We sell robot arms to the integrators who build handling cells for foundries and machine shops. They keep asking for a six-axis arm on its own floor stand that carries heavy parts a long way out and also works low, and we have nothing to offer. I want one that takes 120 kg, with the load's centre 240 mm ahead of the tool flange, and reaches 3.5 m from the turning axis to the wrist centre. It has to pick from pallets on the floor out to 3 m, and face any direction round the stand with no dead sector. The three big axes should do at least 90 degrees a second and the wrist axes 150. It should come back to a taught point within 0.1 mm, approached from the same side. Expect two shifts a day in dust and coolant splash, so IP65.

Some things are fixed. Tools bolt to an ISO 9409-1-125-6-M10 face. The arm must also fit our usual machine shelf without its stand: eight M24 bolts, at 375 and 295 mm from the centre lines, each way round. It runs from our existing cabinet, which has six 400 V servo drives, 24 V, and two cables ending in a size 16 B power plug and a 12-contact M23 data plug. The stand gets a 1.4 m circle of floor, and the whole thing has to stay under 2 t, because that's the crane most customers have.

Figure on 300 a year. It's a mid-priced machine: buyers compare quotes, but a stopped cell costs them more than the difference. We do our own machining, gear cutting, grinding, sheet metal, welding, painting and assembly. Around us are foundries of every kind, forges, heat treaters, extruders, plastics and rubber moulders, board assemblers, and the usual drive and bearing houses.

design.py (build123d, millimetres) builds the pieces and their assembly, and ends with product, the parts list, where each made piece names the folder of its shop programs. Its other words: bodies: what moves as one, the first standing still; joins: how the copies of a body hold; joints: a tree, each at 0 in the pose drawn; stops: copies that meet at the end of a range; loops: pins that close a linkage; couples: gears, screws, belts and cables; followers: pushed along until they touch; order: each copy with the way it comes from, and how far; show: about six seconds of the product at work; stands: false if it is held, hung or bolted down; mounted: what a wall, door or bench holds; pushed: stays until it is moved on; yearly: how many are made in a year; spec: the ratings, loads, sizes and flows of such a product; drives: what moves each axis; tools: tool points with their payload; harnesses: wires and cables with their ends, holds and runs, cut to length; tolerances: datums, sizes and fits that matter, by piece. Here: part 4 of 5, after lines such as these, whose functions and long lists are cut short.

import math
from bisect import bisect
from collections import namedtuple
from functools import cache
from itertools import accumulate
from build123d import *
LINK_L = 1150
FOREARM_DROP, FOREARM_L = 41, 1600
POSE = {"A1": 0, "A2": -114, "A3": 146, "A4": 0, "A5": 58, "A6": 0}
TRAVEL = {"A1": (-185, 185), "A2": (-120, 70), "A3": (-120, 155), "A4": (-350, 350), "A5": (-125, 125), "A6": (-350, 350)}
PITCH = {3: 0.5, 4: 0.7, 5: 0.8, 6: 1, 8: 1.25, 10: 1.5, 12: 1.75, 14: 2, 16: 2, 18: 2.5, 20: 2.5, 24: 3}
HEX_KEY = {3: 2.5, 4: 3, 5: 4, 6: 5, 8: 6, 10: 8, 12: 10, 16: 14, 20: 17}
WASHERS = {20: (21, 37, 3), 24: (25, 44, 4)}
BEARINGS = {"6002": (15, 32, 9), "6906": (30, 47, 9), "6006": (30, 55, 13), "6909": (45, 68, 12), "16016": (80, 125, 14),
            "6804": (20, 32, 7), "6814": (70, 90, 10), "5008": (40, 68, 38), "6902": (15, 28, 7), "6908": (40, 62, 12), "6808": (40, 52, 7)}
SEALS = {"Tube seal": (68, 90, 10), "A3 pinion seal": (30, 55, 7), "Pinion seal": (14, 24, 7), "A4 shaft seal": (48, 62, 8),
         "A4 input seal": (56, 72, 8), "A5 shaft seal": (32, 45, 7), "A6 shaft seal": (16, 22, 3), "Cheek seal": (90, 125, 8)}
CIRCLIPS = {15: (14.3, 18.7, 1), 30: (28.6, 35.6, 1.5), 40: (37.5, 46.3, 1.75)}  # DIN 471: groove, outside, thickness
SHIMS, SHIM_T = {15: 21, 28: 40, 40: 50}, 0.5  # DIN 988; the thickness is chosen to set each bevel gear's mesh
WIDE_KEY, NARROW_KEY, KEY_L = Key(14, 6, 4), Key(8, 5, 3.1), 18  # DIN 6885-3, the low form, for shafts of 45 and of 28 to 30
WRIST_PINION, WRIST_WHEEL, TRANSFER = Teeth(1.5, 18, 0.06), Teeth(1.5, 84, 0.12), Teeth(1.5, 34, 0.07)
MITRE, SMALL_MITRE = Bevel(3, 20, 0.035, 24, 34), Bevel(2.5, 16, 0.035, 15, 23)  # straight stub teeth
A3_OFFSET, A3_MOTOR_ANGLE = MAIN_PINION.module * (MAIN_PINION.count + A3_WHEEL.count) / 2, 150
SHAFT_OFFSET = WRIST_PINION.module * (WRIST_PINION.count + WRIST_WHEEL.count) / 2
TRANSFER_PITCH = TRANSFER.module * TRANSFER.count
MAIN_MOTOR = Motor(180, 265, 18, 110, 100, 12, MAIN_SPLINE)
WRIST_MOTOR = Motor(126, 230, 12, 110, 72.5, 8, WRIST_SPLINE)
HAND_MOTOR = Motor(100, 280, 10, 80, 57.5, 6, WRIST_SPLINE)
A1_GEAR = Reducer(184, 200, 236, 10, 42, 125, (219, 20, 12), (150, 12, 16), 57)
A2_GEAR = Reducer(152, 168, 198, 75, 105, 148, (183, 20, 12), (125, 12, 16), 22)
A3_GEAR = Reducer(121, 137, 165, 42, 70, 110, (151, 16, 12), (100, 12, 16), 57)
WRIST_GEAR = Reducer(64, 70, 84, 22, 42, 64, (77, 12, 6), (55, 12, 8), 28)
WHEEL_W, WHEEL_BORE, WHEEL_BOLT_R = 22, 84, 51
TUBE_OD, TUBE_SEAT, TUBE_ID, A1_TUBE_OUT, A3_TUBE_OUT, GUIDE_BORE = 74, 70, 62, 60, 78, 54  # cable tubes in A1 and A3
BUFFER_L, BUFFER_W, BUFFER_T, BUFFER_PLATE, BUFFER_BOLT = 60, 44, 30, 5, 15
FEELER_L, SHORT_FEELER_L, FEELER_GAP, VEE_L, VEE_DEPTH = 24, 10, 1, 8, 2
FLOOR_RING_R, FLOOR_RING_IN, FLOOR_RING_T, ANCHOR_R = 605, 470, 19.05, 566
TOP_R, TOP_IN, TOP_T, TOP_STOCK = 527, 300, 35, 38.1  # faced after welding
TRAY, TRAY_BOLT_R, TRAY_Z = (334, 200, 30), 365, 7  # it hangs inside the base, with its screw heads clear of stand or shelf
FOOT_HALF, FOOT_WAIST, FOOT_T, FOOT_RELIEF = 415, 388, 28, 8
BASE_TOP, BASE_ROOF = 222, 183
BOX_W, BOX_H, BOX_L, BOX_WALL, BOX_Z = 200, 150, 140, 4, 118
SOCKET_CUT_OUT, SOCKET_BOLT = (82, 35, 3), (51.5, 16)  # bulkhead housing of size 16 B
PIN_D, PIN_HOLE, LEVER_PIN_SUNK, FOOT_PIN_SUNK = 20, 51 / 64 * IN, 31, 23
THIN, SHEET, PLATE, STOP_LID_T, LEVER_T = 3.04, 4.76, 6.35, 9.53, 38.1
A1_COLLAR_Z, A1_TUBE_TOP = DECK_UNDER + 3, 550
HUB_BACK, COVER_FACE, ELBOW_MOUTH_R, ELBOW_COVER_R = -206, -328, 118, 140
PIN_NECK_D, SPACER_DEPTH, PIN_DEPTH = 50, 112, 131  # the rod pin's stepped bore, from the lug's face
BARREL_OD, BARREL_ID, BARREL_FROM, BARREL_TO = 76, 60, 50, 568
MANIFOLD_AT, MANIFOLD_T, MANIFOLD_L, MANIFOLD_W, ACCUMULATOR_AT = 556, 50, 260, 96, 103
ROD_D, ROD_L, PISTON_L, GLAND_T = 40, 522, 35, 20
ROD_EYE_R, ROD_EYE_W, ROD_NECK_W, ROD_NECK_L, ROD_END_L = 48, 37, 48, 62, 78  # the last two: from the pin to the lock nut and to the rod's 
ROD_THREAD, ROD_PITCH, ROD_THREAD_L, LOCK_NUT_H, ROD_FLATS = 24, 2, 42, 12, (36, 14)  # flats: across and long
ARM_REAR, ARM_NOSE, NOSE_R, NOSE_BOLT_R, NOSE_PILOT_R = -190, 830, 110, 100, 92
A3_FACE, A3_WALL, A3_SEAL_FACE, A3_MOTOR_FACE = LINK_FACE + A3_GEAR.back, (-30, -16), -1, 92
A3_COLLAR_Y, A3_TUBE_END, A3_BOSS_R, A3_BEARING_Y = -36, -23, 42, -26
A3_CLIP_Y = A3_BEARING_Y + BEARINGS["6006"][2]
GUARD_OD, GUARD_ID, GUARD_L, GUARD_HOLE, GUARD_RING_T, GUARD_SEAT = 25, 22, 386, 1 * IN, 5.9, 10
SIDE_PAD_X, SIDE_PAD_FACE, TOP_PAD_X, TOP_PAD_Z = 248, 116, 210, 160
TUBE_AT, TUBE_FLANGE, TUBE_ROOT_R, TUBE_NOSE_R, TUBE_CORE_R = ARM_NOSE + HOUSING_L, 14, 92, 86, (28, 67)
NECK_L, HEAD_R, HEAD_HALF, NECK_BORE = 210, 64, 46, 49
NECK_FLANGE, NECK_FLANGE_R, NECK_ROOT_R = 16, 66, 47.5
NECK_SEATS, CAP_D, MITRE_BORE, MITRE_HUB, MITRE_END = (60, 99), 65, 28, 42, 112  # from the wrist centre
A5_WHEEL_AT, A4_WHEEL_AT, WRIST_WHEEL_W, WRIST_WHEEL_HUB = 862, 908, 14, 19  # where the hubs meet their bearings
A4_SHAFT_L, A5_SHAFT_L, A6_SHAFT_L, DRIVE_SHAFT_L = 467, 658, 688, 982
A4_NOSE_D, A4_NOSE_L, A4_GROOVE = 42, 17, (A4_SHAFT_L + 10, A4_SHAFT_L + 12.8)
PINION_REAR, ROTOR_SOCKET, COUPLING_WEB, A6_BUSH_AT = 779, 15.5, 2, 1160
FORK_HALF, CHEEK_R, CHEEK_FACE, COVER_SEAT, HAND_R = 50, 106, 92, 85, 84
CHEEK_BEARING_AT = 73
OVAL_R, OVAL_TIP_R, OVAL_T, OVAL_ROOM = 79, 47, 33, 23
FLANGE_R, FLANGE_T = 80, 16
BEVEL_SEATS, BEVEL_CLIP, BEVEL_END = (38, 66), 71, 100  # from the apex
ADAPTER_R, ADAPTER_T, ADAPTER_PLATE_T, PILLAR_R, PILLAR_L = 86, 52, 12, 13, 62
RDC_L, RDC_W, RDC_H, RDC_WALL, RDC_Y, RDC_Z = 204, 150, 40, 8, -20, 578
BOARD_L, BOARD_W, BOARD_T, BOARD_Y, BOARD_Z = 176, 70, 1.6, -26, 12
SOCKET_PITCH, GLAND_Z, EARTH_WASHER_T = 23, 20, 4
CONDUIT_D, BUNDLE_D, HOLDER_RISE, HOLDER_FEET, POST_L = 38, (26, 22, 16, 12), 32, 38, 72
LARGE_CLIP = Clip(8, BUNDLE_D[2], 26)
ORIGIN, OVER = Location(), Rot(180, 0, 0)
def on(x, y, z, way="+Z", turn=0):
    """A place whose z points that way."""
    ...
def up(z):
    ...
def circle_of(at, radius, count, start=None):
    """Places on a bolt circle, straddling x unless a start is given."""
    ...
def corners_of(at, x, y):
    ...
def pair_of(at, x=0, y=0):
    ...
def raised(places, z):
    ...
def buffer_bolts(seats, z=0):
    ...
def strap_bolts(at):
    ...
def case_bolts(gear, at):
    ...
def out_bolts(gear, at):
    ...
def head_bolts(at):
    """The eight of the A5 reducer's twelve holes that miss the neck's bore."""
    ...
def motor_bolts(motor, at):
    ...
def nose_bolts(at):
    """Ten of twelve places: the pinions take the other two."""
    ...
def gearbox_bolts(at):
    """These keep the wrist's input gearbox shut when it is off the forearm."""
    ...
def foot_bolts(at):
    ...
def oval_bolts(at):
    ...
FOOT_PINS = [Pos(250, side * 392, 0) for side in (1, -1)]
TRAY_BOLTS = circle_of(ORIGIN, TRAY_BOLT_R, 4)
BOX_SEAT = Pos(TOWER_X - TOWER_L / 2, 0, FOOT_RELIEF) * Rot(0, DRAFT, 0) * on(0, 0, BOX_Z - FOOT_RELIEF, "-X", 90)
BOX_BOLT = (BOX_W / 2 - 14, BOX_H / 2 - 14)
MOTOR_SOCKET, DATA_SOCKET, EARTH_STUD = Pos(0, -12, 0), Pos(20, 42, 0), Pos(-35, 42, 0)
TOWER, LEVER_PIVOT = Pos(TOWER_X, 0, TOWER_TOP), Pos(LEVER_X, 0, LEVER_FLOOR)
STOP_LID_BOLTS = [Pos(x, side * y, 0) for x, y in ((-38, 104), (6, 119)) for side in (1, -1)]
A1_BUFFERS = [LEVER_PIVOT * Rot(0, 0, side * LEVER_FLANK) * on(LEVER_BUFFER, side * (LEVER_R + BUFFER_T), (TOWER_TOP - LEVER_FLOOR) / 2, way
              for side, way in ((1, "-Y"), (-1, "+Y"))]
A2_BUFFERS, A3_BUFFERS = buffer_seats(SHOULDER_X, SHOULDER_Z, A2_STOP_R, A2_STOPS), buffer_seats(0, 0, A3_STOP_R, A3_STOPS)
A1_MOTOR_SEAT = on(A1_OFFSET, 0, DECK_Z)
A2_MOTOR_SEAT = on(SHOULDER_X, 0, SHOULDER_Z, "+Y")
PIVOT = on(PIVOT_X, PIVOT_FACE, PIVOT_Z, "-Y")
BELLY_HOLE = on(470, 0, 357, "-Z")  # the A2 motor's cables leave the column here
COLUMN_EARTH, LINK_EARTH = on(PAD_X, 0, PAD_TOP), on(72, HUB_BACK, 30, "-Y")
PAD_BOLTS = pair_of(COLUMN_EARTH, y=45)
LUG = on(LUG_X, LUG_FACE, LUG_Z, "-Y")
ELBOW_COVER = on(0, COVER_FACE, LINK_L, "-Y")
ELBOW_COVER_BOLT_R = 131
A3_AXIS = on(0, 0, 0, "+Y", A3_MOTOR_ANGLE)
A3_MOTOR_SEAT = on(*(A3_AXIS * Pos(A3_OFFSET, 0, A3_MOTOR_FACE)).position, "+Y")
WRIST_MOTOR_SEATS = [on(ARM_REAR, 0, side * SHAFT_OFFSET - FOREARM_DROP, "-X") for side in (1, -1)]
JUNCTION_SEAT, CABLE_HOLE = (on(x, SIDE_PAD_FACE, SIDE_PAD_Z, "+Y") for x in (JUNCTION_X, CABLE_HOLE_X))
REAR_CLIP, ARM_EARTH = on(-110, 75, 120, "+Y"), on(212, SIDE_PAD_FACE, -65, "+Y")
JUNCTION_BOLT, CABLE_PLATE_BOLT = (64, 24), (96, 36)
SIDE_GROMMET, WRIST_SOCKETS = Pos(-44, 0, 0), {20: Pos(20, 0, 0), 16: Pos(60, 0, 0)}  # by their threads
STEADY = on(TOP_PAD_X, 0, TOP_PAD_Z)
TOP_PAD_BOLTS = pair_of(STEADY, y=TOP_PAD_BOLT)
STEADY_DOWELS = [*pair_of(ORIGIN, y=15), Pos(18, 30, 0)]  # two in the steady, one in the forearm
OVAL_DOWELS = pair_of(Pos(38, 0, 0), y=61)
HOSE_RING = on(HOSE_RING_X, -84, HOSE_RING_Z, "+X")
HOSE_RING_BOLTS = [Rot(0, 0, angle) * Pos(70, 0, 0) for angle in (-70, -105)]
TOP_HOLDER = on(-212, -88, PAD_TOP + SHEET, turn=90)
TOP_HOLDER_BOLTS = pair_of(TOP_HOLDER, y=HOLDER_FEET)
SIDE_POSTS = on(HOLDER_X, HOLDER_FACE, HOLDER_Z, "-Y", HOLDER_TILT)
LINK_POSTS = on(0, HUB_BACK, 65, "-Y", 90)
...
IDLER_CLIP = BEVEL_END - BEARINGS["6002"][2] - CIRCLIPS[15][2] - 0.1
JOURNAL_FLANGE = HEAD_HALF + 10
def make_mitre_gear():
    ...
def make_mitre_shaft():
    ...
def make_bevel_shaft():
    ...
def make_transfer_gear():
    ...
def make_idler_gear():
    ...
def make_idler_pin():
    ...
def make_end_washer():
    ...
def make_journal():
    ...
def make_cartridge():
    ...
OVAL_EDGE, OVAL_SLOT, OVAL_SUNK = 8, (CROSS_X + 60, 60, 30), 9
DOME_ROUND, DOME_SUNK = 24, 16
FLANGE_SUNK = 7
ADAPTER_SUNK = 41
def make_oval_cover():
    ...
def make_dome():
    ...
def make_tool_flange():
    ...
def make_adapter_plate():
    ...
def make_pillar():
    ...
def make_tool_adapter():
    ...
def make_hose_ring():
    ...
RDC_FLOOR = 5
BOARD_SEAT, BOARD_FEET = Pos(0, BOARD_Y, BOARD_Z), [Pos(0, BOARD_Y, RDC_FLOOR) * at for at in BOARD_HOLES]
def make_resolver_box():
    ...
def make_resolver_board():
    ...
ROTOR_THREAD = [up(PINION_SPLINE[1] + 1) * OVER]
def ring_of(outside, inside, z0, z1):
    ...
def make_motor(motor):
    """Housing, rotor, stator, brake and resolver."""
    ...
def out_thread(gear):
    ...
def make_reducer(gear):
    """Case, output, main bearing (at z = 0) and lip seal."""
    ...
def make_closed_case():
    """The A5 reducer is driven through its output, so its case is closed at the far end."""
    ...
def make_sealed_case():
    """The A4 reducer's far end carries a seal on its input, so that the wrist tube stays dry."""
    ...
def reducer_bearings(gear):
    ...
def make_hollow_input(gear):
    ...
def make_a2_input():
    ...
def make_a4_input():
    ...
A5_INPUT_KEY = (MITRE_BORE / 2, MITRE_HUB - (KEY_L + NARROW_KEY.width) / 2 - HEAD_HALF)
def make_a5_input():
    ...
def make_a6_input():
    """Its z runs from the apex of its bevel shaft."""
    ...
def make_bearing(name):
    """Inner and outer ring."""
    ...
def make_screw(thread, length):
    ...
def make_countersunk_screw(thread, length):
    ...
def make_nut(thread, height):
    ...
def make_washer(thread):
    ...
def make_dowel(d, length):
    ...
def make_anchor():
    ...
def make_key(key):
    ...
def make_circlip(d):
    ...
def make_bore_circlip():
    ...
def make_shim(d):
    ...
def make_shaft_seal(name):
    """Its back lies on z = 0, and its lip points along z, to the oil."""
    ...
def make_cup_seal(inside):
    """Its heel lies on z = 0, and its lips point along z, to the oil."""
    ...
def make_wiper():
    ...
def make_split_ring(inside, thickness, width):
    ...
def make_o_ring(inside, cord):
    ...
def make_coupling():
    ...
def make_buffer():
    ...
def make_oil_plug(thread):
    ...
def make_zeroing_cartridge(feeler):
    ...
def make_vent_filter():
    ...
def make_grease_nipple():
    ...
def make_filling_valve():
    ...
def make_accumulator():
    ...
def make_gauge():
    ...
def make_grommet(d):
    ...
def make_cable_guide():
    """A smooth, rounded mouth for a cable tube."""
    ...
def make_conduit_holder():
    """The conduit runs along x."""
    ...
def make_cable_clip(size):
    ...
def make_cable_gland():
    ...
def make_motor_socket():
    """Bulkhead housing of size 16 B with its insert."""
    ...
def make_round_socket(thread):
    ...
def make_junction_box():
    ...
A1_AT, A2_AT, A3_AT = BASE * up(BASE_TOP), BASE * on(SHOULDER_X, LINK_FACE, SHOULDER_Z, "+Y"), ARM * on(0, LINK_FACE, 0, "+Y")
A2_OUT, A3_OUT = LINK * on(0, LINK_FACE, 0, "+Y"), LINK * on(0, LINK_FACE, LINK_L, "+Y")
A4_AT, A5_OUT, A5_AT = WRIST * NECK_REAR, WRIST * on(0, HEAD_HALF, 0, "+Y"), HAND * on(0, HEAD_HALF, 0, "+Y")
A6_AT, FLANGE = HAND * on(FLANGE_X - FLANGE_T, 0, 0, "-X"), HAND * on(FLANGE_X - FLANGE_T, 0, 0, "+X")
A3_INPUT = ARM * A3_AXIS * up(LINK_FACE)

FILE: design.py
MAIN_ROTORS = [BASE * A1_MOTOR_SEAT, BASE * A2_MOTOR_SEAT, ARM * A3_MOTOR_SEAT * Rot(0, 0, A3_MOTOR_ANGLE)]
MAIN_MOTORS = [BASE * A1_MOTOR_SEAT * Rot(0, 0, 90), BASE * A2_MOTOR_SEAT * Rot(0, 0, 90), ARM * A3_MOTOR_SEAT * Rot(0, 0, -90)]
PINION_TURN, MITRE_TURN, BEVEL_TURN = (180 / teeth.count for teeth in (WRIST_PINION, MITRE, SMALL_MITRE))
WRIST_ROTORS = [ARM * at * Rot(0, 0, PINION_TURN) for at in WRIST_MOTOR_SEATS]
WRIST_MOTORS = [ARM * at * Rot(0, 0, 90) for at in WRIST_MOTOR_SEATS]
A6_MOTOR = fore(ARM_NOSE - 5, 0, "-X")
SHAFT_LINES = [fore(0, side * SHAFT_OFFSET, turn=PINION_TURN) for side in (1, -1)]
MITRE_DRIVER, A5_INPUT = WRIST * on(0, 0, 0, "-X"), A5_OUT * Rot(0, 0, MITRE_TURN)
CROSS_SHAFTS = [WRIST * on(0, 0, 0, "-Y", BEVEL_TURN), HAND * on(CROSS_X, 0, 0, "-Y", BEVEL_TURN + POSE["A5"])]
IDLER_AT = HAND * on(TRANSFER_PITCH, 0, 0, "-Y", 180 / TRANSFER.count - BEVEL_TURN - POSE["A5"])
A6_INPUT = HAND * on(CROSS_X, 0, 0, "+X", -POSE["A5"])
PANEL = BASE * BOX_SEAT * up(THIN + BOX_L)
RDC = BASE * RDC_SEAT
MANIFOLD = CYLINDER * up(MANIFOLD_AT)
ROD_END = CYLINDER * up(PULL.length)
ROD = ROD_END * up(-ROD_END_L - ROD_L)
REAR_EYE_AT, ROD_EYE_AT = (at * on(0, 0, 0, "+Y", -90) for at in (CYLINDER, ROD_END))
NIPPLES = [REAR_EYE_AT * REAR_NIPPLE, ROD_EYE_AT * FRONT_NIPPLE]
GUARDS = raised(SHAFT_LINES, ARM_REAR + GUARD_SEAT)
EARTH_POINTS = [LINK * LINK_EARTH, ARM * ARM_EARTH]
HOLDERS = [BASE * TOP_HOLDER, BASE * SIDE_POSTS * up(POST_L), LINK * LINK_POSTS * up(POST_L)]
GROMMETS = [BASE * BOX_SEAT * up(THIN), BASE * up(A1_TUBE_TOP), ARM * CABLE_HOLE * SIDE_GROMMET * up(THIN), BASE * BELLY_HOLE]
GUIDES = [A1_AT * up(-A1_TUBE_OUT) * OVER, A3_AT * up(-A3_TUBE_OUT) * OVER, ARM * A3_AXIS * up(A3_TUBE_END)]
PISTON_AT, GLAND_AT = ROD * up(-PISTON_L), MANIFOLD * up(MANIFOLD_T)
BUFFERS = [*(BASE * at for at in A1_BUFFERS + A2_BUFFERS), *(ARM * at for at in A3_BUFFERS)]
STRAPS = [fore(TUBE_AT) * A4_STRAP, HAND * A6_STRAP]
GAUGES = [frame * at for frame, at in zip((BASE, LINK, LINK, fore(TUBE_AT), WRIST, HAND), CARTRIDGES.values())]
PLUGS = [frame * at for frame, places in zip((BASE, ARM, fore(ARM_NOSE), WRIST, HAND, MANIFOLD), OIL_PLUGS.values()) for at in places]
BEVEL_SHAFTS = [MITRE_DRIVER, *CROSS_SHAFTS, A6_INPUT]
PILLARS_AT = FLANGE * up(FLANGE_T + ADAPTER_PLATE_T)
SIDE_SOCKETS = {thread: ARM * CABLE_HOLE * at for thread, at in WRIST_SOCKETS.items()}

# name: thread, length, body, places. Grade 10.9; all but the earth screws are set with threadlocker.
SCREWS = {
    "Foot bolt": (24, 60, "base", foot_bolts(BASE * up(FOOT_T + 2))),
    "Tray screw": (6, 12, "base", [BASE * at * up(TRAY_Z) * OVER for at in TRAY_BOLTS]),
    "A1 output screw": (16, 60, "base", out_bolts(A1_GEAR, BASE * up(BASE_ROOF) * OVER)),
    "Panel screw": (8, 160, "base", corners_of(PANEL * up(THIN), *BOX_BOLT)),
    "Socket screw": (4, 8, "base", corners_of(PANEL * MOTOR_SOCKET * OVER, *SOCKET_BOLT)),
    "Earth stud": (8, 25, "base", [PANEL * EARTH_STUD * OVER]),
    "Stop lid screw": (12, 30, "base", [BASE * TOWER * at * up(STOP_LID_T) for at in STOP_LID_BOLTS]),
    "A1 buffer screw": (6, 16, "base", buffer_bolts(BUFFERS[:2], BUFFER_PLATE)),
    "A1 case screw": (12, 50, "column", case_bolts(A1_GEAR, A1_AT * up(A1_GEAR.front) * OVER)),
    "A1 wheel screw": (6, 35, "a1 input", circle_of(A1_AT * up(A1_GEAR.length + 3 + WHEEL_W), WHEEL_BOLT_R, 6)),
    "A1 draw screw": (8, 100, "a1 rotor", [MAIN_ROTORS[0] * up(DRAW_SEAT) * OVER]),
    "A2 draw screw": (8, 100, "a2 rotor", [MAIN_ROTORS[1] * up(DRAW_SEAT) * OVER]),
    "A1 motor screw": (12, 35, "column", motor_bolts(MAIN_MOTOR, MAIN_MOTORS[0] * up(MAIN_MOTOR.flange))),
    "A2 motor screw": (12, 35, "column", motor_bolts(MAIN_MOTOR, MAIN_MOTORS[1] * up(MAIN_MOTOR.flange))),
    "A2 case screw": (12, 50, "column", case_bolts(A2_GEAR, A2_AT * up(A2_GEAR.front) * OVER)),
    "A2 buffer screw": (6, 16, "column", buffer_bolts(BUFFERS[2:4], BUFFER_PLATE)),
    "Pivot screw": (12, 25, "column", [BASE * PIVOT * up(PIVOT_END + 6)]),
    "Angle plate screw": (8, 20, "column", [BASE * at * up(SHEET) for at in PAD_BOLTS]),
    "Column earth screw": (8, 16, "column", [BASE * COLUMN_EARTH * up(SHEET)]),
    "Top holder screw": (10, 30, "column", pair_of(HOLDERS[0] * up(12), y=HOLDER_FEET)),
    "Side holder screw": (10, 100, "column", pair_of(HOLDERS[1] * up(12), y=HOLDER_FEET)),
    "Resolver box screw": (6, 16, "column", [RDC * at * up(RDC_FLOOR) for at in RDC_BOLTS]),
    "Board screw": (3, 12, "column", [RDC * BOARD_SEAT * at * up(BOARD_T) for at in BOARD_HOLES]),
    "Resolver lid screw": (4, 10, "column", corners_of(RDC * up(RDC_H + THIN), *LID_BOLT)),
    "A2 output screw": (16, 55, "link", out_bolts(A2_GEAR, LINK * on(0, HUB_BACK, 0, "-Y"))),
    "A3 output screw": (16, 55, "link", out_bolts(A3_GEAR, LINK * on(0, HUB_BACK, LINK_L, "-Y"))),
    "Rod pin screw": (10, 140, "link", [LINK * LUG * up(-PIN_SUNK)]),
    "Link holder screw": (10, 100, "link", pair_of(HOLDERS[2] * up(12), y=HOLDER_FEET)),
    "Link earth screw": (8, 16, "link", [EARTH_POINTS[0] * up(EARTH_WASHER_T)]),
    "Elbow cover screw": (6, 12, "link", circle_of(LINK * ELBOW_COVER * up(THIN), ELBOW_COVER_BOLT_R, 4)),
    "Gland screw": (10, 35, "cylinder", circle_of(MANIFOLD * up(MANIFOLD_T + GLAND_T), GLAND_BOLT_R, 4)),
    "Piston screw": (20, 45, "rod", [ROD * up(21 - PISTON_L) * OVER]),
    "A3 case screw": (12, 50, "forearm", case_bolts(A3_GEAR, A3_AT * up(A3_GEAR.front) * OVER)),
    "A3 wheel screw": (6, 35, "a3 input", circle_of(A3_INPUT * up(A3_GEAR.length + 3 + WHEEL_W), WHEEL_BOLT_R, 6)),
    "A3 motor screw": (12, 40, "forearm", motor_bolts(MAIN_MOTOR, MAIN_MOTORS[2] * up(MAIN_MOTOR.flange))),
    "A3 buffer screw": (6, 16, "forearm", buffer_bolts(BUFFERS[4:], BUFFER_PLATE)),
    "Wrist motor screw": (8, 30, "forearm", [at for motor in WRIST_MOTORS for at in motor_bolts(WRIST_MOTOR, motor * up(WRIST_MOTOR.flange))]),
    "A6 motor screw": (6, 20, "forearm", motor_bolts(HAND_MOTOR, A6_MOTOR * up(HAND_MOTOR.flange))),
    "Wrist screw": (8, 120, "forearm", nose_bolts(fore(TUBE_AT + TUBE_FLANGE))),
    "Gearbox screw": (6, 30, "forearm", gearbox_bolts(fore(TUBE_AT + TUBE_FLANGE))),
    "Forearm earth screw": (8, 16, "forearm", [EARTH_POINTS[1] * up(EARTH_WASHER_T)]),
    "A4 case screw": (6, 35, "forearm", case_bolts(WRIST_GEAR, A4_AT * up(WRIST_GEAR.front) * OVER)),
    "A4 gauge screw": (5, 16, "forearm", strap_bolts(STRAPS[0] * up(PLATE))),
    "Junction box screw": (6, 16, "forearm", corners_of(ARM * JUNCTION_SEAT * up(4), *JUNCTION_BOLT)),
    "Cable plate screw": (6, 16, "forearm", corners_of(ARM * CABLE_HOLE * up(THIN), *CABLE_PLATE_BOLT)),
    "Steady screw": (12, 25, "forearm", [ARM * STEADY * up(PLATE)]),
    "Bracket screw": (8, 25, "forearm", [ARM * at * up(PLATE + SHEET) for at in TOP_PAD_BOLTS]),
    "Hose ring screw": (8, 25, "forearm", [ARM * HOSE_RING * at * up(-SHEET) * OVER for at in HOSE_RING_BOLTS]),
    "A4 output screw": (8, 30, "neck", out_bolts(WRIST_GEAR, A4_AT * up(-NECK_FLANGE) * OVER)),
    "A5 output screw": (8, 120, "neck", head_bolts(WRIST * on(0, -JOURNAL_FLANGE, 0, "-Y"))),
    "A5 case screw": (6, 35, "hand", case_bolts(WRIST_GEAR, A5_AT * up(WRIST_GEAR.back))),
    "Dome screw": (5, 25, "hand", circle_of(HAND * DOME_SEAT * up(DOME_SUNK), DOME_BOLT_R, 6, 0)),
    "Oval cover screw": (5, 35, "hand", oval_bolts(HAND * OVAL_SEAT * up(OVAL_T - OVAL_SUNK))),
    "A6 case screw": (6, 35, "hand", case_bolts(WRIST_GEAR, A6_AT * up(WRIST_GEAR.front) * OVER)),
    "A6 gauge screw": (5, 16, "hand", strap_bolts(STRAPS[1] * up(PLATE))),
    "First gear screw": (5, 12, "first cross shaft", [CROSS_SHAFTS[0] * up(BEVEL_END + 2)]),
    "Second gear screw": (5, 12, "second cross shaft", [CROSS_SHAFTS[1] * up(BEVEL_END + 2)]),
    "Flange screw": (8, 20, "flange", out_bolts(WRIST_GEAR, FLANGE * up(FLANGE_SUNK))),
    "Adapter screw": (10, 130, "flange", [PILLARS_AT * at * up(PILLAR_L + ADAPTER_SUNK) for at in ADAPTER_BOLTS]),
}


def screws(name):
    thread, length, _, places = SCREWS[name]
    return each(places, make_screw(thread, length))


def each(places, piece):
    return [at * piece for at in places]


def main_bearings(gear, at):
    return each([at * up(z) for z in reducer_bearings(gear)], make_reducer(gear)[2])


def seated(name, mouths, wet=True):
    """Shaft seals on the floors of their seats, whose mouths look to the oil or away from it."""
    return each([at * up(-SEALS[name][2] - 1) if wet else at * up(-1) * OVER for at in mouths], make_shaft_seal(name))


def guide_ring(inside):
    return make_split_ring(inside, GUIDE_T, ROD_GUIDE[1] - ROD_GUIDE[0] - 0.2)


def back_up_ring(inside):
    return make_split_ring(inside, O_RING_GROOVE, BACK_UP_W)


if __name__ == "__main__":
    anchors = circle_of(up(FLOOR_RING_T), ANCHOR_R, 16)
    small_bearings = ([line * up(x) for line in SHAFT_LINES for x in (A5_SHAFT_AT, TUBE_AT)]
                      + [shaft * up(z) for shaft in CROSS_SHAFTS for z in BEVEL_SEATS] + [IDLER_AT * up(BEVEL_END - 9), MITRE_DRIVER * up(BEVEL_SEATS[0])])
    wheel_bearings = [at * up(gear.length + 3 + WHEEL_W - BEARINGS["6814"][2]) for at, gear in ((A1_AT, A1_GEAR), (A3_AT, A3_GEAR))]
    eye_bearings = [BASE * PIVOT * up(EYE_SEAT), ROD_EYE_AT * up(-EYE_BEARING_W / 2)]
    steady_bearings = raised(SHAFT_LINES, TOP_PAD_X - BEARINGS["6804"][2] / 2)
    dowels = [fore(TUBE_AT - 8) * HOUSING_DOWEL, *(HAND * OVAL_SEAT * at * up(-8) for at in OVAL_DOWELS), *(ARM * STEADY * at * up(-10) for at in STEADY_DOWELS)]
    keys = [fore(A5_SHAFT_AT) * key_place(*A5_KEYS[0]), A5_INPUT * key_place(*A5_INPUT_KEY)]
    posts = pair_of(BASE * SIDE_POSTS, y=HOLDER_FEET) + pair_of(LINK * LINK_POSTS, y=HOLDER_FEET)
    lever = BASE * LEVER_PIVOT * up(WASHERS[PIN_D][2] + 0.05)
    assembly = Compound(children=[
        ORIGIN * make_floor_ring(),  # Floor ring-1
        *each([up(FLOOR_RING_T) * Rot(0, 0, angle) for angle in (120, 300)], make_pedestal_shell()),  # Pedestal shell
        BASE * up(-TOP_T) * make_top_plate(),  # Top plate-1
        *each(raised(anchors, 60 - FLOOR_RING_T), make_anchor()),  # Anchor
        *each(anchors, make_washer(20)),  # Anchor washer
        *each(raised(anchors, 3), make_nut(20, 18)),  # Anchor nut
        BASE * up(TRAY_Z) * make_cable_tray(),  # Cable tray-1
        BASE * make_base(),  # Base-1
        *each([BASE * at * up(-FOOT_PIN_SUNK) for at in FOOT_PINS], make_dowel(PIN_D, 50)),  # Foot pin
        *each(foot_bolts(BASE * up(FOOT_T - 2)), make_washer(24)),  # Foot washer
        BASE * BOX_SEAT * make_gland_plate(),  # Gland plate-1
        BASE * BOX_SEAT * up(THIN) * make_connector_box(),  # Connector box-1
        PANEL * make_connector_panel(),  # Connector panel-1
        PANEL * MOTOR_SOCKET * up(THIN) * make_motor_socket(),  # Motor socket-1
        PANEL * DATA_SOCKET * up(THIN) * make_round_socket(20),  # Data socket-1
        *each([PANEL * DATA_SOCKET * OVER, SIDE_SOCKETS[20] * OVER], make_nut(20, 10)),  # Socket nut
        PANEL * EARTH_STUD * up(THIN) * make_nut(8, 6.8),  # Earth nut-1
        BASE * LEVER_PIVOT * up(-LEVER_PIN_SUNK) * make_dowel(PIN_D, 85),  # Lever pin-1
        *each([BASE * LEVER_PIVOT, lever * up(LEVER_T + 0.05)], make_washer(PIN_D)),  # Lever washer
        lever * make_stop_lever(),  # Stop lever-1
        BASE * TOWER * make_stop_lid(),  # Stop lid-1
        *each(BUFFERS, make_buffer()),  # Buffer
        *seated("Tube seal", [A1_AT, A3_OUT]),  # Tube seal
        BASE * A1_DRAIN * make_oil_plug(18),  # Drain plug-1
        A1_AT * make_reducer(A1_GEAR)[0],  # A1 reducer case-1
        A1_AT * make_reducer(A1_GEAR)[1],  # A1 reducer output-1
        *main_bearings(A1_GEAR, A1_AT),  # A1 main bearing
        A1_AT * make_reducer(A1_GEAR)[3],  # A1 lip seal-1
        A1_AT * make_hollow_input(A1_GEAR),  # A1 reducer input-1
        A1_AT * up(A1_GEAR.length + 3) * make_a1_wheel(),  # A1 wheel-1
        *each(wheel_bearings, make_bearing("6814")[0]),  # Wheel inner ring
        *each(wheel_bearings, make_bearing("6814")[1]),  # Wheel outer ring
        MAIN_ROTORS[0] * make_a1_pinion(),  # A1 pinion-1
        BASE * make_a1_cable_tube(),  # A1 cable tube-1
        BASE * make_column(),  # Column-1
        *each(MAIN_MOTORS, make_motor(MAIN_MOTOR)[0]),  # Main motor
        *each(MAIN_ROTORS, make_motor(MAIN_MOTOR)[1]),  # Main rotor
        *each(MAIN_MOTORS, make_motor(MAIN_MOTOR)[2]),  # Main stator
        *each(MAIN_MOTORS, make_motor(MAIN_MOTOR)[3]),  # Main brake
        *each(MAIN_MOTORS, make_motor(MAIN_MOTOR)[4]),  # Main resolver
        A2_AT * make_reducer(A2_GEAR)[0],  # A2 reducer case-1
        A2_OUT * make_reducer(A2_GEAR)[1],  # A2 reducer output-1
        *main_bearings(A2_GEAR, A2_AT),  # A2 main bearing
        A2_AT * make_reducer(A2_GEAR)[3],  # A2 lip seal-1
        MAIN_ROTORS[1] * make_a2_input(),  # A2 reducer input-1
        BASE * ANGLE_SEAT * make_angle_plate(),  # Angle plate-1
        RDC * make_resolver_box(),  # Resolver box-1
        *each([RDC * at * up(-SHEET) * OVER for at in RDC_BOLTS], make_nut(6, 5.2)),  # Box nut
        *each([RDC * at for at in BOARD_FEET], ring_of(3, 1.6, 0, BOARD_Z - RDC_FLOOR)),  # Board spacer
        RDC * BOARD_SEAT * make_resolver_board(),  # Resolver board-1
        RDC * up(RDC_H) * make_resolver_lid(),  # Resolver lid-1
        *each([RDC * at for at in GLAND_SEATS], make_cable_gland()),  # Cable gland
        LINK * make_link_arm(),  # Link arm-1
        *each(EARTH_POINTS, ring_of(8, 4.2, 0, EARTH_WASHER_T)),  # Earth washer
        LINK * ELBOW_COVER * make_elbow_cover(),  # Elbow cover-1
        BASE * PIVOT * make_pivot_pin(),  # Pivot pin-1
        *each(eye_bearings, make_bearing("5008")[0]),  # Pivot inner ring
        *each(eye_bearings, make_bearing("5008")[1]),  # Pivot outer ring
        BASE * PIVOT * up(PIVOT_END) * make_pivot_washer(),  # Pivot washer-1
        REAR_EYE_AT * make_rear_eye(),  # Rear eye-1
        CYLINDER * make_barrel(),  # Barrel-1
        MANIFOLD * make_manifold(),  # Manifold-1
        GLAND_AT * make_gland(),  # Gland-1
        GLAND_AT * up((sum(GLAND_GROOVE) - BACK_UP_W) / 2) * make_o_ring(57.7, 3.5),  # Bore seal-1
        GLAND_AT * up(GLAND_GROOVE[1] - BACK_UP_W) * back_up_ring(GLAND_D - 2 * O_RING_GROOVE),  # Bore back-up ring-1
        GLAND_AT * up(ROD_GUIDE[0]) * guide_ring(ROD_D),  # Rod guide ring-1
        GLAND_AT * up(ROD_CUP[1]) * OVER * make_cup_seal(ROD_D),  # Rod seal-1
        GLAND_AT * up(WIPER[0]) * make_wiper(),  # Wiper-1
        *each([PISTON_AT * up(z) for z, _ in PISTON_GUIDES], guide_ring(BARREL_ID - 2 * GUIDE_T)),  # Piston guide ring
        PISTON_AT * up(PISTON_CUP[0]) * make_cup_seal(BARREL_ID - 2 * CUP_T),  # Piston seal-1
        PISTON_AT * up((sum(SOCKET_GROOVE) + BACK_UP_W) / 2) * make_o_ring(39.3, 3.5),  # Socket seal-1
        PISTON_AT * up(SOCKET_GROOVE[0]) * back_up_ring(ROD_D),  # Socket back-up ring-1
        CYLINDER * VENT * make_vent_filter(),  # Vent filter-1
        *each([MANIFOLD * at for at in ACCUMULATOR_PORTS], make_accumulator()),  # Accumulator
        MANIFOLD * GAUGE_PORT * Rot(0, 0, 180) * make_gauge(),  # Gauge-1
        MANIFOLD * FILLING_PORT * make_filling_valve(),  # Filling valve-1
        PISTON_AT * make_piston(),  # Piston-1
        ROD * make_piston_rod(),  # Piston rod-1
        ROD_EYE_AT * make_rod_eye(),  # Rod eye-1
        ROD_END * up(-ROD_NECK_L - LOCK_NUT_H) * make_nut(ROD_THREAD, LOCK_NUT_H),  # Rod lock nut-1
        *each(NIPPLES, make_grease_nipple()),  # Grease nipple
        LINK * LUG * make_rod_pin(),  # Rod pin-1
        LINK * LUG * up(-SPACER_DEPTH) * make_rod_spacer(),  # Rod spacer-1
        A3_AT * make_reducer(A3_GEAR)[0],  # A3 reducer case-1
        A3_OUT * make_reducer(A3_GEAR)[1],  # A3 reducer output-1
        *main_bearings(A3_GEAR, A3_AT),  # A3 main bearing
        A3_AT * make_reducer(A3_GEAR)[3],  # A3 lip seal-1
        A3_INPUT * make_hollow_input(A3_GEAR),  # A3 reducer input-1
        A3_INPUT * up(A3_GEAR.length + 3) * make_a3_wheel(),  # A3 wheel-1
        MAIN_ROTORS[2] * make_a3_pinion(),  # A3 pinion-1
        MAIN_ROTORS[2] * up(A3_BEARING_Y - A3_MOTOR_FACE) * make_bearing("6006")[0],  # A3 inner ring-1
        MAIN_ROTORS[2] * up(A3_BEARING_Y - A3_MOTOR_FACE) * make_bearing("6006")[1],  # A3 outer ring-1
        MAIN_ROTORS[2] * up(A3_CLIP_Y - A3_MOTOR_FACE) * make_circlip(30),  # Pinion circlip-1
        MAIN_ROTORS[2] * up(A3_CLIP_Y - A3_MOTOR_FACE) * make_bore_circlip(),  # Bore circlip-1
        *seated("A3 pinion seal", [MAIN_ROTORS[2] * up(A3_SEAL_FACE - A3_MOTOR_FACE)], wet=False),  # A3 pinion seal
        ARM * A3_AXIS * make_a3_cable_tube(),  # A3 cable tube-1
        ARM * make_forearm(),  # Forearm-1
        ARM * JUNCTION_SEAT * make_junction_box(),  # Junction box-1

        ARM * CABLE_HOLE * make_cable_plate(),  # Cable plate-1
        SIDE_SOCKETS[20] * up(THIN) * make_round_socket(20),  # Wrist power socket-1
        SIDE_SOCKETS[16] * up(THIN) * make_round_socket(16),  # Wrist signal socket-1
        SIDE_SOCKETS[16] * OVER * make_nut(16, 8),  # Signal socket nut-1
        ARM * BRACKET_SEAT * make_ring_bracket(),  # Ring bracket-1
        ARM * HOSE_RING * make_hose_ring(),  # Hose ring-1
        *each(WRIST_MOTORS, make_motor(WRIST_MOTOR)[0]),  # Wrist motor
        *each(WRIST_ROTORS, make_motor(WRIST_MOTOR)[1]),  # Wrist rotor
        *each(WRIST_MOTORS, make_motor(WRIST_MOTOR)[2]),  # Wrist stator
        *each(WRIST_MOTORS, make_motor(WRIST_MOTOR)[3]),  # Wrist brake
        *each(WRIST_MOTORS, make_motor(WRIST_MOTOR)[4]),  # Wrist resolver
        A6_MOTOR * make_motor(HAND_MOTOR)[0],  # Hand motor-1
        A6_MOTOR * make_motor(HAND_MOTOR)[1],  # Hand rotor-1
        A6_MOTOR * make_motor(HAND_MOTOR)[2],  # Hand stator-1
        A6_MOTOR * make_motor(HAND_MOTOR)[3],  # Hand brake-1
        A6_MOTOR * make_motor(HAND_MOTOR)[4],  # Hand resolver-1
        *each(raised(SHAFT_LINES, PINION_REAR - COUPLING_WEB - DRIVE_SHAFT_L), make_drive_shaft()),  # Drive shaft
        *each(raised(GUARDS, -GUARD_SUNK), make_shaft_guard()),  # Shaft guard
        *each(GUARDS, make_guard_ring()),  # Guard ring
        ARM * STEADY * make_shaft_steady(),  # Shaft steady-1
        ARM * STEADY * make_steady_plate(),  # Steady plate-1
        *each(steady_bearings, make_bearing("6804")[0]),  # Steady inner ring
        *each(steady_bearings, make_bearing("6804")[1]),  # Steady outer ring
        *each([*raised(SHAFT_LINES, PINION_REAR), fore(FOREARM_L - BEVEL_END)], make_coupling()),  # Coupling
        SHAFT_LINES[0] * make_a4_pinion(),  # A4 pinion-1
        SHAFT_LINES[1] * make_a5_pinion(),  # A5 pinion-1
        *each(small_bearings, make_bearing("6002")[0]),  # Small inner ring
        *each(small_bearings, make_bearing("6002")[1]),  # Small outer ring
        fore(ARM_NOSE) * make_input_housing(),  # Input housing-1
        *seated("Pinion seal", [line * up(ARM_NOSE - 5) * OVER for line in SHAFT_LINES], wet=False),  # Pinion seal
        *each(dowels, make_dowel(6, 16)),  # Housing dowel
        fore(TUBE_AT) * make_wrist_tube(),  # Wrist tube-1
        fore(A4_WHEEL_AT, 0, "-X") * make_a4_wheel(),  # A4 wheel-1
        fore(A5_WHEEL_AT) * make_a5_wheel(),  # A5 wheel-1
        fore(A4_SHAFT_AT) * make_a4_shaft(),  # A4 shaft-1
        fore(A4_SHAFT_AT + sum(A4_GROOVE) / 2) * make_o_ring(38.5, 2),  # A4 nose seal-1
        fore(A5_SHAFT_AT) * make_a5_shaft(),  # A5 shaft-1
        fore(FOREARM_L - BEVEL_END - COUPLING_WEB - A6_SHAFT_L) * make_a6_shaft(),  # A6 shaft-1
        fore(A6_BUSH_AT) * ring_of(9.97, 8.05, 0, 16),  # A6 bush-1
        *each(keys, make_key(NARROW_KEY)),  # Key
        *each([fore(A4_SHAFT_AT) * key_place(*key) for key in A4_KEYS], make_key(WIDE_KEY)),  # Wide key
        *seated("A4 shaft seal", [fore(TUBE_AT) * at for at in WRIST_TUBE_CUTS["seal seat"].places]),  # A4 shaft seal
        *seated("A5 shaft seal", [A4_AT * OVER]),  # A5 shaft seal
        *seated("A6 shaft seal", [fore(A5_SHAFT_AT) * OVER], wet=False),  # A6 shaft seal
        fore(A4_WHEEL_AT) * make_bearing("6909")[0],  # A4 inner ring-1
        fore(A4_WHEEL_AT) * make_bearing("6909")[1],  # A4 outer ring-1
        fore(A5_SHAFT_AT) * make_bearing("6906")[0],  # A5 inner ring-1
        fore(A5_SHAFT_AT) * make_bearing("6906")[1],  # A5 outer ring-1
        MITRE_DRIVER * up(MITRE_RINGS[0]) * make_bearing("6908")[0],  # Mitre inner ring-1
        MITRE_DRIVER * up(MITRE_RINGS[0]) * make_bearing("6908")[1],  # Mitre outer ring-1
        MITRE_DRIVER * up(MITRE_RINGS[1]) * make_bearing("6808")[0],  # Neck inner ring-1
        MITRE_DRIVER * up(MITRE_RINGS[1]) * make_bearing("6808")[1],  # Neck outer ring-1
        MITRE_DRIVER * up(TAIL_RING) * make_bearing("6902")[0],  # A6 inner ring-1
        MITRE_DRIVER * up(TAIL_RING) * make_bearing("6902")[1],  # A6 outer ring-1
        A4_AT * make_sealed_case(),  # A4 reducer case-1
        *seated("A4 input seal", [A4_AT * up(WRIST_GEAR.length + SEALS["A4 input seal"][2] + 2)], wet=False),  # A4 input seal
        A4_AT * make_reducer(WRIST_GEAR)[1],  # A4 reducer output-1
        *main_bearings(WRIST_GEAR, A4_AT),  # A4 main bearing
        A4_AT * make_reducer(WRIST_GEAR)[3],  # A4 lip seal-1
        A4_AT * make_a4_input(),  # A4 reducer input-1
        WRIST * make_neck(),  # Neck-1
        WRIST * on(NECK_MOUTHS[0], 0, 0, "+X") * ring_of(CAP_D / 2 + 0.15, 0, 0, 8),  # Sealing cap-1
        MITRE_DRIVER * make_mitre_shaft(),  # Mitre shaft-1
        MITRE_DRIVER * up(MITRE_RINGS[0] - SHIM_T) * make_shim(40),  # Mitre shaft shim-1
        MITRE_DRIVER * up(MITRE_CLIP) * make_circlip(40),  # Large circlip-1
        A5_INPUT * up(-HEAD_HALF) * make_mitre_gear(),  # Mitre gear-1
        A5_INPUT * up(MITRE_HUB - HEAD_HALF) * make_shim(MITRE_BORE),  # Mitre gear shim-1
        *each(BEVEL_SHAFTS, make_bevel_shaft()),  # Bevel shaft
        *each(raised(BEVEL_SHAFTS, BEVEL_SEATS[0] - SHIM_T), make_shim(15)),  # Bevel shim
        *each([MITRE_DRIVER * up(BEVEL_CLIP), IDLER_AT * up(IDLER_CLIP + 0.1)], make_circlip(15)),  # Small circlip
        WRIST * on(0, 0, 0, "-Y") * make_journal(),  # Journal-1
        CROSS_SHAFTS[0] * up(CHEEK_BEARING_AT) * make_bearing("16016")[0],  # Cheek inner ring-1
        CROSS_SHAFTS[0] * up(CHEEK_BEARING_AT) * make_bearing("16016")[1],  # Cheek outer ring-1
        *seated("Cheek seal", [CROSS_SHAFTS[0] * up(CHEEK_BEARING_AT + 0.7)]),  # Cheek seal
        A5_AT * make_closed_case(),  # A5 reducer case-1
        A5_OUT * make_reducer(WRIST_GEAR)[1],  # A5 reducer output-1
        *main_bearings(WRIST_GEAR, A5_AT),  # A5 main bearing
        A5_AT * make_reducer(WRIST_GEAR)[3],  # A5 lip seal-1
        A5_INPUT * make_a5_input(),  # A5 reducer input-1
        HAND * make_swivel_housing(),  # Swivel housing-1
        HAND * DOME_SEAT * make_dome(),  # Dome-1
        CROSS_SHAFTS[1] * make_cartridge(),  # Cartridge-1
        *each(CROSS_SHAFTS, make_transfer_gear()),  # Transfer gear
        *each(raised(CROSS_SHAFTS, BEVEL_END), make_end_washer()),  # End washer
        IDLER_AT * make_idler_gear(),  # Idler gear-1
        IDLER_AT * make_idler_pin(),  # Idler pin-1
        IDLER_AT * up(COVER_SEAT + OVAL_T - 0.13) * make_countersunk_screw(6, 16),  # Idler screw-1
        HAND * OVAL_SEAT * make_oval_cover(),  # Oval cover-1
        A6_AT * make_reducer(WRIST_GEAR)[0],  # A6 reducer case-1
        A6_AT * make_reducer(WRIST_GEAR)[1],  # A6 reducer output-1
        *main_bearings(WRIST_GEAR, A6_AT),  # A6 main bearing
        A6_AT * make_reducer(WRIST_GEAR)[3],  # A6 lip seal-1
        A6_INPUT * make_a6_input(),  # A6 reducer input-1
        FLANGE * make_tool_flange(),  # Tool flange-1
        FLANGE * up(FLANGE_T) * make_adapter_plate(),  # Adapter plate-1
        FLANGE * TOOL_DOWEL * up(FLANGE_T - 9) * make_dowel(10, 20),  # Adapter dowel-1
        *each([PILLARS_AT * at for at in ADAPTER_BOLTS], make_pillar()),  # Pillar
        PILLARS_AT * up(PILLAR_L) * make_tool_adapter(),  # Tool adapter-1
        *each(posts, make_post()),  # Post
        *each(HOLDERS, make_conduit_holder()),  # Conduit holder
        *each([BASE * at * up(-SHEET) * OVER for at in TOP_HOLDER_BOLTS], make_nut(10, 8.4)),  # Holder nut
        ARM * REAR_CLIP * make_cable_clip(LARGE_CLIP),  # Large clip-1
        *each(GROMMETS[:2], make_grommet(BUNDLE_D[0])),  # Base grommet
        GROMMETS[2] * make_grommet(BUNDLE_D[1]),  # Side grommet-1
        GROMMETS[3] * make_grommet(BUNDLE_D[3]),  # Column grommet-1
        *each(GUIDES, make_cable_guide()),  # Cable guide
        *each(STRAPS, make_gauge_holder()),  # Gauge holder
        *each(GAUGES[:5], make_zeroing_cartridge(FEELER_L)),  # Zeroing cartridge
        GAUGES[5] * make_zeroing_cartridge(SHORT_FEELER_L),  # Short cartridge-1
        *each(PLUGS, make_oil_plug(12)),  # Oil plug
        *screws("Foot bolt"),  # Foot bolt
        *screws("Tray screw"),  # Tray screw
        *screws("A1 output screw"),  # A1 output screw
        *screws("Panel screw"),  # Panel screw
        *screws("Socket screw"),  # Socket screw
        *screws("Earth stud"),  # Earth stud
        *screws("Stop lid screw"),  # Stop lid screw
        *screws("A1 buffer screw"),  # A1 buffer screw
        *screws("A1 case screw"),  # A1 case screw
        *screws("A1 wheel screw"),  # A1 wheel screw
        *screws("A1 draw screw"),  # A1 draw screw
        *screws("A2 draw screw"),  # A2 draw screw
        *screws("A1 motor screw"),  # A1 motor screw
        *screws("A2 motor screw"),  # A2 motor screw
        *screws("A2 case screw"),  # A2 case screw
        *screws("A2 buffer screw"),  # A2 buffer screw
        *screws("Pivot screw"),  # Pivot screw
        *screws("Angle plate screw"),  # Angle plate screw
        *screws("Column earth screw"),  # Column earth screw
        *screws("Top holder screw"),  # Top holder screw
        *screws("Side holder screw"),  # Side holder screw
        *screws("Resolver box screw"),  # Resolver box screw
        *screws("Board screw"),  # Board screw
        *screws("Resolver lid screw"),  # Resolver lid screw
        *screws("A2 output screw"),  # A2 output screw
        *screws("A3 output screw"),  # A3 output screw
        *screws("Rod pin screw"),  # Rod pin screw
        *screws("Link holder screw"),  # Link holder screw
        *screws("Link earth screw"),  # Link earth screw
        *screws("Elbow cover screw"),  # Elbow cover screw
        *screws("Gland screw"),  # Gland screw
        *screws("Piston screw"),  # Piston screw
        *screws("A3 case screw"),  # A3 case screw
        *screws("A3 wheel screw"),  # A3 wheel screw
        *screws("A3 motor screw"),  # A3 motor screw
        *screws("A3 buffer screw"),  # A3 buffer screw
        *screws("Wrist motor screw"),  # Wrist motor screw
        *screws("A6 motor screw"),  # A6 motor screw
        *screws("Wrist screw"),  # Wrist screw
        *screws("Gearbox screw"),  # Gearbox screw
        *screws("Forearm earth screw"),  # Forearm earth screw
        *screws("A4 case screw"),  # A4 case screw
        *screws("A4 gauge screw"),  # A4 gauge screw
        *screws("Junction box screw"),  # Junction box screw
        *screws("Cable plate screw"),  # Cable plate screw
        *screws("Steady screw"),  # Steady screw
        *screws("Bracket screw"),  # Bracket screw
        *screws("Hose ring screw"),  # Hose ring screw
        *screws("A4 output screw"),  # A4 output screw
        *screws("A5 output screw"),  # A5 output screw
        *screws("A5 case screw"),  # A5 case screw
        *screws("Dome screw"),  # Dome screw
        *screws("Oval cover screw"),  # Oval cover screw
        *screws("A6 case screw"),  # A6 case screw
        *screws("A6 gauge screw"),  # A6 gauge screw
        *screws("First gear screw"),  # First gear screw
        *screws("Second gear screw"),  # Second gear screw
        *screws("Flange screw"),  # Flange screw
        *screws("Adapter screw"),  # Adapter screw
    ])


# ================================================================ product
ORANGE, BLACK, GREY = "#ee6a1c paint", "#242527 paint", "#41443f paint"
IRON, CAST_ALU, ALU, SHEET_ALU = "ductile iron", "aluminium A356", "aluminium 6061-T6", "aluminium 5052-H32"
MILD, S355, C45, ALLOY, CASE = "mild steel S235", "structural steel S355", "steel C45", "alloy steel 42CrMo4", "case-hardening steel 16MnCr5"


def made(material, finish, *names):
    return {name: {"folder": name.lower().replace(" ", "_"), "material": material, "finish": finish} for name in names}


def point(at, x=0, y=0, z=0):
    return [round(v, 4) for v in (at * Pos(x, y, z)).position]


def way(at, x=0, y=0, z=1):
    return [round(v, 7) for v in (at * Pos(x, y, z)).position - at.position]


def female(places, thread, depth, pitch=None):
    return [{"male": False, "d": thread, "pitch": pitch or PITCH[thread], "from": point(at), "to": point(at, z=-depth)} for at in places]


def male(thread, length, pitch=None, z=0):
    return [{"male": True, "d": thread, "pitch": pitch or PITCH[thread], "from": [0, 0, z], "to": [0, 0, z - length]}]


def bought(name, finish, grams, threads=None, material="steel"):
    return {"bought": name, "finish": finish, "material": material, "grams": grams, **({"threads": threads} if threads else {})}


def motor_pieces(size, name, kg):
    shares = [("motor", BLACK, 260), ("rotor", "steel", 220), ("stator", "copper", 380), ("brake", "blackened steel", 125), ("resolver", "brass", 15)]
    threads = {"Main rotor": female(ROTOR_THREAD, 8, 16)}
    return {f"{size} {part}": bought(name, finish, kg * share, threads.get(f"{size} {part}")) for part, finish, share in shares}


def reducer_pieces(axis, gear, name, kg):
    wheel = female(circle_of(up(gear.length + 3), WHEEL_BOLT_R, 6), 6, 16) if gear in (A1_GEAR, A3_GEAR) else None
    output = female(out_bolts(gear, OVER), gear.out_bolts[2], out_thread(gear))
    return {f"{axis} reducer case": bought(name, ORANGE, kg * 380), f"{axis} reducer output": bought(name, "steel", kg * 450, output),
            f"{axis} main bearing": bought(name, "chrome", kg * 60), f"{axis} lip seal": bought(name, "brown rubber", kg * 2, material="rubber FKM"),
            f"{axis} reducer input": bought(name, "blackened steel", kg * (20 if gear is A2_GEAR else 48), wheel)}


def bearing_pieces(use, name, grams):
    return {f"{use} inner ring": bought(name, "steel", 0.35 * grams), f"{use} outer ring": bought(name, "steel", 0.65 * grams)}


def copies(name, *numbers):
    return [f"{name}-{k}" for k in numbers or range(1, len(SCREWS[name][3]) + 1)]


def ones(*names):
    return [f"{name}-1" for name in names]


def stator_of(size, k):
    return [f"{size} {part}-{k}" for part in ("motor", "stator", "brake", "resolver")]


def case_of(axis):
    return [*ones(f"{axis} reducer case", f"{axis} lip seal"), *copies(f"{axis} main bearing", 1, 2)]


def motor_of(size, k):
    return [*stator_of(size, k), f"{size} rotor-{k}"]


def reducer_of(axis):
    return case_of(axis) + ones(f"{axis} reducer output", f"{axis} reducer input")


def rings_of(use, k=1):
    return [f"{use} inner ring-{k}", f"{use} outer ring-{k}"]


def hinge(name, parent, child, at):
    limits = {"range": [end - POSE[name] for end in TRAVEL[name]]} if name in TRAVEL else {}
    return {"name": name, "type": "hinge", "on": parent, "moves": child, "at": point(at), "axis": way(at), **limits}


def spindle(name, parent, at):
    return hinge(name, parent, name, at)


def mesh(follows, drive, ratio, *between):
    return {"follows": follows, "drive": drive, "ratio": ratio, "between": list(between)}


def reduction(follows, axis, ratio, driven="output"):
    return {**mesh(follows, axis, ratio, *ones(f"{axis} reducer input", f"{axis} reducer {driven}")), "unit": True}


def put(names, at=None, travel=0):
    """A step of the order: from along z of a place, or from against it if the travel is negative."""
    step = {"put": [names] if isinstance(names, str) else names}
    return step if at is None else {**step, "from": way(at, z=math.copysign(1, travel)), "travel": abs(travel)}


def fasten(name, travel=0):
    _, length, _, places = SCREWS[name]
    return put(copies(name), places[0], travel or length + 2)


def put_each(name, places, numbers, travel):
    return [put(f"{name}-{k}", places[k - 1], travel) for k in numbers]


def fasten_in_turn(name):
    _, length, _, places = SCREWS[name]
    return put_each(name, places, range(1, len(places) + 1), length + 2)


def buffer_steps(axis):
    return [*put_each("Buffer", BUFFERS, (2 * axis - 1, 2 * axis), 8), *put_each(f"A{axis} buffer screw", SCREWS[f"A{axis} buffer screw"][3], range(1, 5), 42)]


def spring_in(*names):
    return [{"put": [name], "in_place": "opened"} for name in names]


def group(name, steps, at, travel):
    return [{"group": name, "steps": steps}, put(f"@{name}", at, travel)]


SIX, SIXTEEN = range(1, 7), range(1, 17)
AHEAD, LEFT = fore(0), BASE * on(0, 0, 0, "+Y")
RATIOS = {"A1": 35, "A2": 256, "A3": 80, "A4": 33, "A5": 33, "A6": 59}
A4_REDUCER = "sealed hollow cycloidal reducer 33:1, 600 N m, with main bearings"

PIECES = {
    **made(MILD, GREY, "Pedestal shell"),
    **made(MILD, "#8b8e88 paint", "Floor ring", "Top plate"),
    **made(IRON, BLACK, "Base"),
    **made(IRON, ORANGE, "Column", "Link arm", "Neck"),
    **made(CAST_ALU, ORANGE, "Forearm", "Wrist tube", "Swivel housing"),
    **made(ALU, ORANGE, "Input housing", "Dome", "Oval cover", "Tool adapter"),
    **made(SHEET_ALU, ORANGE, "Elbow cover"),
    **made(MILD, BLACK, "Connector box", "Gland plate", "Connector panel", "Stop lid", "Angle plate", "Steady plate", "Cable plate"),
    **made(ALLOY, BLACK, "Stop lever"),
    **made(S355, BLACK, "Ring bracket", "Rear eye", "Barrel", "Manifold"),
    **made(ALU, BLACK, "Resolver box"),
    **made(SHEET_ALU, BLACK, "Resolver lid"),
    **made(C45, "blackened steel", "A1 cable tube", "A3 cable tube"),
    **made(ALU, "aluminium", "Post"),
    **made(C45, "zinc steel", "Adapter plate", "Pillar"),
    **made(C45, "blackened steel", "Pivot washer", "Rod spacer", "End washer", "Journal", "Shaft steady"),
    **made(C45, "steel", "Cartridge", "Idler pin"),
    **made(C45, "chrome", "Piston rod"),
    **made("cast iron", "blackened steel", "Piston", "Gland"),
    **made(CASE, "steel", "A1 pinion", "A3 pinion", "A1 wheel", "A3 wheel", "A4 pinion", "A5 pinion", "A4 wheel", "A5 wheel",
           "Mitre gear", "Bevel shaft", "Transfer gear", "Idler gear"),
    **made(ALLOY, "blackened steel", "Pivot pin", "Rod pin", "Drive shaft"),
    **made(ALLOY, "steel", "A4 shaft", "A5 shaft", "A6 shaft", "Tool flange"),
    **made("acetal (POM)", "black plastic", "Hose ring"),
    **made("FR4", "green", "Resolver board"),
    **made(CASE, "steel", "Mitre shaft"),
    **made(MILD, ORANGE, "Gauge holder"),
    **made(C45, "blackened steel", "Rod eye"),
    **made(ALU, "aluminium", "Shaft guard", "Guard ring"),
    **made(MILD, BLACK, "Cable tray"),
    **motor_pieces("Main", "AC servo motor 400 V 5 kW, 24 N m, 75 N m peak, 4600 rpm, flange 180, with shaft seal, 24 V brake and resolver", 24),
    **motor_pieces("Wrist", "AC servo motor 400 V 2 kW, 9.5 N m, 30 N m peak, 5000 rpm, flange 126, with shaft seal, 24 V brake and resolver", 10),
    **motor_pieces("Hand", "AC servo motor 400 V 2 kW, 9.5 N m, 30 N m peak, 2400 rpm, flange 100, with shaft seal, 24 V brake and resolver", 9),
    **reducer_pieces("A1", A1_GEAR, "hollow cycloidal reducer 35:1, 3900 N m, with main bearings", 92),
    **reducer_pieces("A2", A2_GEAR, "cycloidal reducer 256:1, 7000 N m, with main bearings and input gear", 102),
    **reducer_pieces("A3", A3_GEAR, "hollow cycloidal reducer 80:1, 3700 N m, with main bearings", 44),
    **reducer_pieces("A4", WRIST_GEAR, A4_REDUCER, 7.5),
    "A4 input seal": bought(A4_REDUCER, "brown rubber", 16, material="rubber FKM"),
    **reducer_pieces("A5", WRIST_GEAR, "cycloidal reducer 33:1, 600 N m, with main bearings", 8),
    **reducer_pieces("A6", WRIST_GEAR, "cycloidal reducer 59:1, 600 N m, with main bearings", 8),
    "Small inner ring": {"bought": "BEARING 6002"},
    "Small outer ring": {"bought": "BEARING 6002"},
    **bearing_pieces("Pivot", "sealed double-row full-complement cylindrical roller bearing NNF 5008, 40 x 68 x 38", 530),
    **bearing_pieces("Wheel", "ball bearing 61814, 70 x 90 x 10", 140),
    **bearing_pieces("A3", "ball bearing 6006, 30 x 55 x 13", 120),
    **bearing_pieces("A4", "ball bearing 61909, 45 x 68 x 12", 130),
    **bearing_pieces("A5", "ball bearing 61906, 30 x 47 x 9", 50),
    **bearing_pieces("Steady", "ball bearing 61804-2RS C3, 20 x 32 x 7", 18),
    **bearing_pieces("Mitre", "ball bearing 61908, 40 x 62 x 12", 110),
    **bearing_pieces("Neck", "ball bearing 61808, 40 x 52 x 7", 32),
    **bearing_pieces("A6", "ball bearing 61902, 15 x 28 x 7", 16),
    **bearing_pieces("Cheek", "ball bearing 16016, 80 x 125 x 14", 600),
    **{name: bought(f"radial shaft seal DIN 3760, {shaft} x {outside} x {width}", "brown rubber", round(outside * width / 30), material="rubber FKM")
       for name, (shaft, outside, width) in SEALS.items() if name != "A4 input seal"},
    **{name: bought(f"shim DIN 988, {d} x {SHIMS[d]}, chosen in steps of 0.05", "steel", d / 20)
       for name, d in (("Bevel shim", 15), ("Mitre gear shim", MITRE_BORE), ("Mitre shaft shim", 40))},
    **{name: {**bought(f"circlip DIN 471, {d} x {CIRCLIPS[d][2]}", "blackened steel", grams, material="spring steel"), "flexible": True}
       for name, d, grams in (("Small circlip", 15, 0.7), ("Pinion circlip", 30, 3.3), ("Large circlip", 40, 6))},
    "Bore circlip": {**bought("circlip DIN 472, 55 x 2", "blackened steel", 8.3, material="spring steel"), "flexible": True},
    **{name: {"bought": f"{'ISO4762' if thread in HEX_KEY else 'ISO4017'} M{thread}x{length}", "finish": "blackened steel"}
       for name, (thread, length, _, _) in SCREWS.items()},
    "Anchor": {"bought": "ROD M20x60"},
    "Anchor washer": {"bought": "ISO7089 M20"},
    "Anchor nut": {"bought": "ISO4032 M20"},
    "Foot washer": {"bought": "ISO7089 M24"},
    "Lever washer": {"bought": "ISO7089 M20"},
    "Foot pin": bought("hardened dowel pin ISO 8734, 20 m6 x 50", "steel", 122),
    "Lever pin": bought("hardened dowel pin ISO 8734, 20 m6 x 85", "steel", 208),
    "Adapter dowel": bought("hardened dowel pin ISO 8734, 10 m6 x 20", "steel", 12),
    "Housing dowel": bought("hardened dowel pin ISO 8734, 6 m6 x 16", "steel", 3.5),
    "Idler screw": {"bought": "ISO10642 M6x16", "finish": "blackened steel"},
    "Box nut": {"bought": "ISO4032 M6"},
    "Socket nut": {"bought": "ISO4035 M20x1.5"},
    "Signal socket nut": {"bought": "ISO4035 M16x1.5"},
    "Holder nut": {"bought": "ISO4032 M10"},
    "Earth nut": {"bought": "ISO4032 M8"},
    "Bore seal": {"bought": "ORING 57.7x3.5"},
    "Socket seal": {"bought": "ORING 39.3x3.5"},
    "A4 nose seal": {"bought": "ORING 38.5x2"},
    "Rod seal": bought("polyurethane rod lip seal 40 x 50 x 7, 400 bar", "#2f7fc1 plastic", 5, material="TPU"),
    "Piston seal": bought("polyurethane piston lip seal 60 x 50 x 7, 400 bar", "#2f7fc1 plastic", 6, material="TPU"),
    "Wiper": bought("polyurethane wiper lip seal 40 x 48 x 4", "#2f7fc1 plastic", 2, material="TPU"),
    **{name: {**bought(f"split {kind}", "#8a7b66 plastic", grams, material="PTFE"), "flexible": True}
       for name, kind, grams in (("Piston guide ring", "guide band 60 x 57 x 9.8", 6), ("Rod guide ring", "guide band 40 x 43 x 9.8", 4),
                                 ("Bore back-up ring", "back-up ring 58.4 x 64 x 1.4", 1.6), ("Socket back-up ring", "back-up ring 40 x 45.6 x 1.4", 1.1))},
    "Vent filter": bought("sintered breather filter M10 x 1", "brass", 12, male(10, 6, 1), "brass"),
    "Cable gland": bought("EMC cable gland M12 x 1.5 for 3 to 6.5", "black plastic", 12, male(12, 8, 1.5), "brass"),
    "Sealing cap": bought(f"sealing cap {CAP_D} x 8", "black rubber", 32, material="rubber NBR"),
    "A6 bush": bought("oil-filled sintered bronze bush 16 x 20 x 16", "bronze", 12, material="sintered bronze"),
    **{name: bought(f"parallel key DIN 6885-3 B {key.width} x {key.height} x {KEY_L}", "steel", grams)
       for name, key, grams in (("Key", NARROW_KEY, 5.7), ("Wide key", WIDE_KEY, 12))},
    "Coupling": bought("splined coupling sleeve, 18 teeth, module 0.7", "blackened steel", 40),
    "Buffer": bought(f"polyurethane stop buffer on a steel plate, {BUFFER_L} x {BUFFER_W} x {BUFFER_T}", "#e8e2d0 plastic", 170),
    "Accumulator": bought("hydraulic diaphragm accumulator 0.95 l, 330 bar, M18 x 1.5 with captive seal", BLACK, 3600, male(18, 12, 1.5)),
    "Gauge": bought("pressure gauge 0 to 400 bar, M14 x 1.5 with captive seal", "steel", 160, male(14, 11, 1.5)),
    "Filling valve": bought("filling valve with rupture disc 300 bar, M14 x 1.5 with captive seal", "zinc steel", 50, male(14, 11, 1.5)),
    "Rod lock nut": {"bought": f"ISO4035 M{ROD_THREAD}x{ROD_PITCH}"},
    "Grease nipple": bought("grease nipple DIN 71412 A, M8 x 1 taper", "zinc steel", 4, male(8, 5.5, 1)),
    "Oil plug": bought("magnetic socket plug DIN 906, M12 x 1.5 taper", "zinc steel", 8, male(12, 10, 1.5)),
    "Drain plug": bought("magnetic socket plug DIN 906, M18 x 1.5 taper", "zinc steel", 17, male(18, 10, 1.5)),
    "Zeroing cartridge": bought(f"zeroing gauge cartridge M8 with cap, feeler {FEELER_L}", "zinc steel", 40, male(8, 6)),
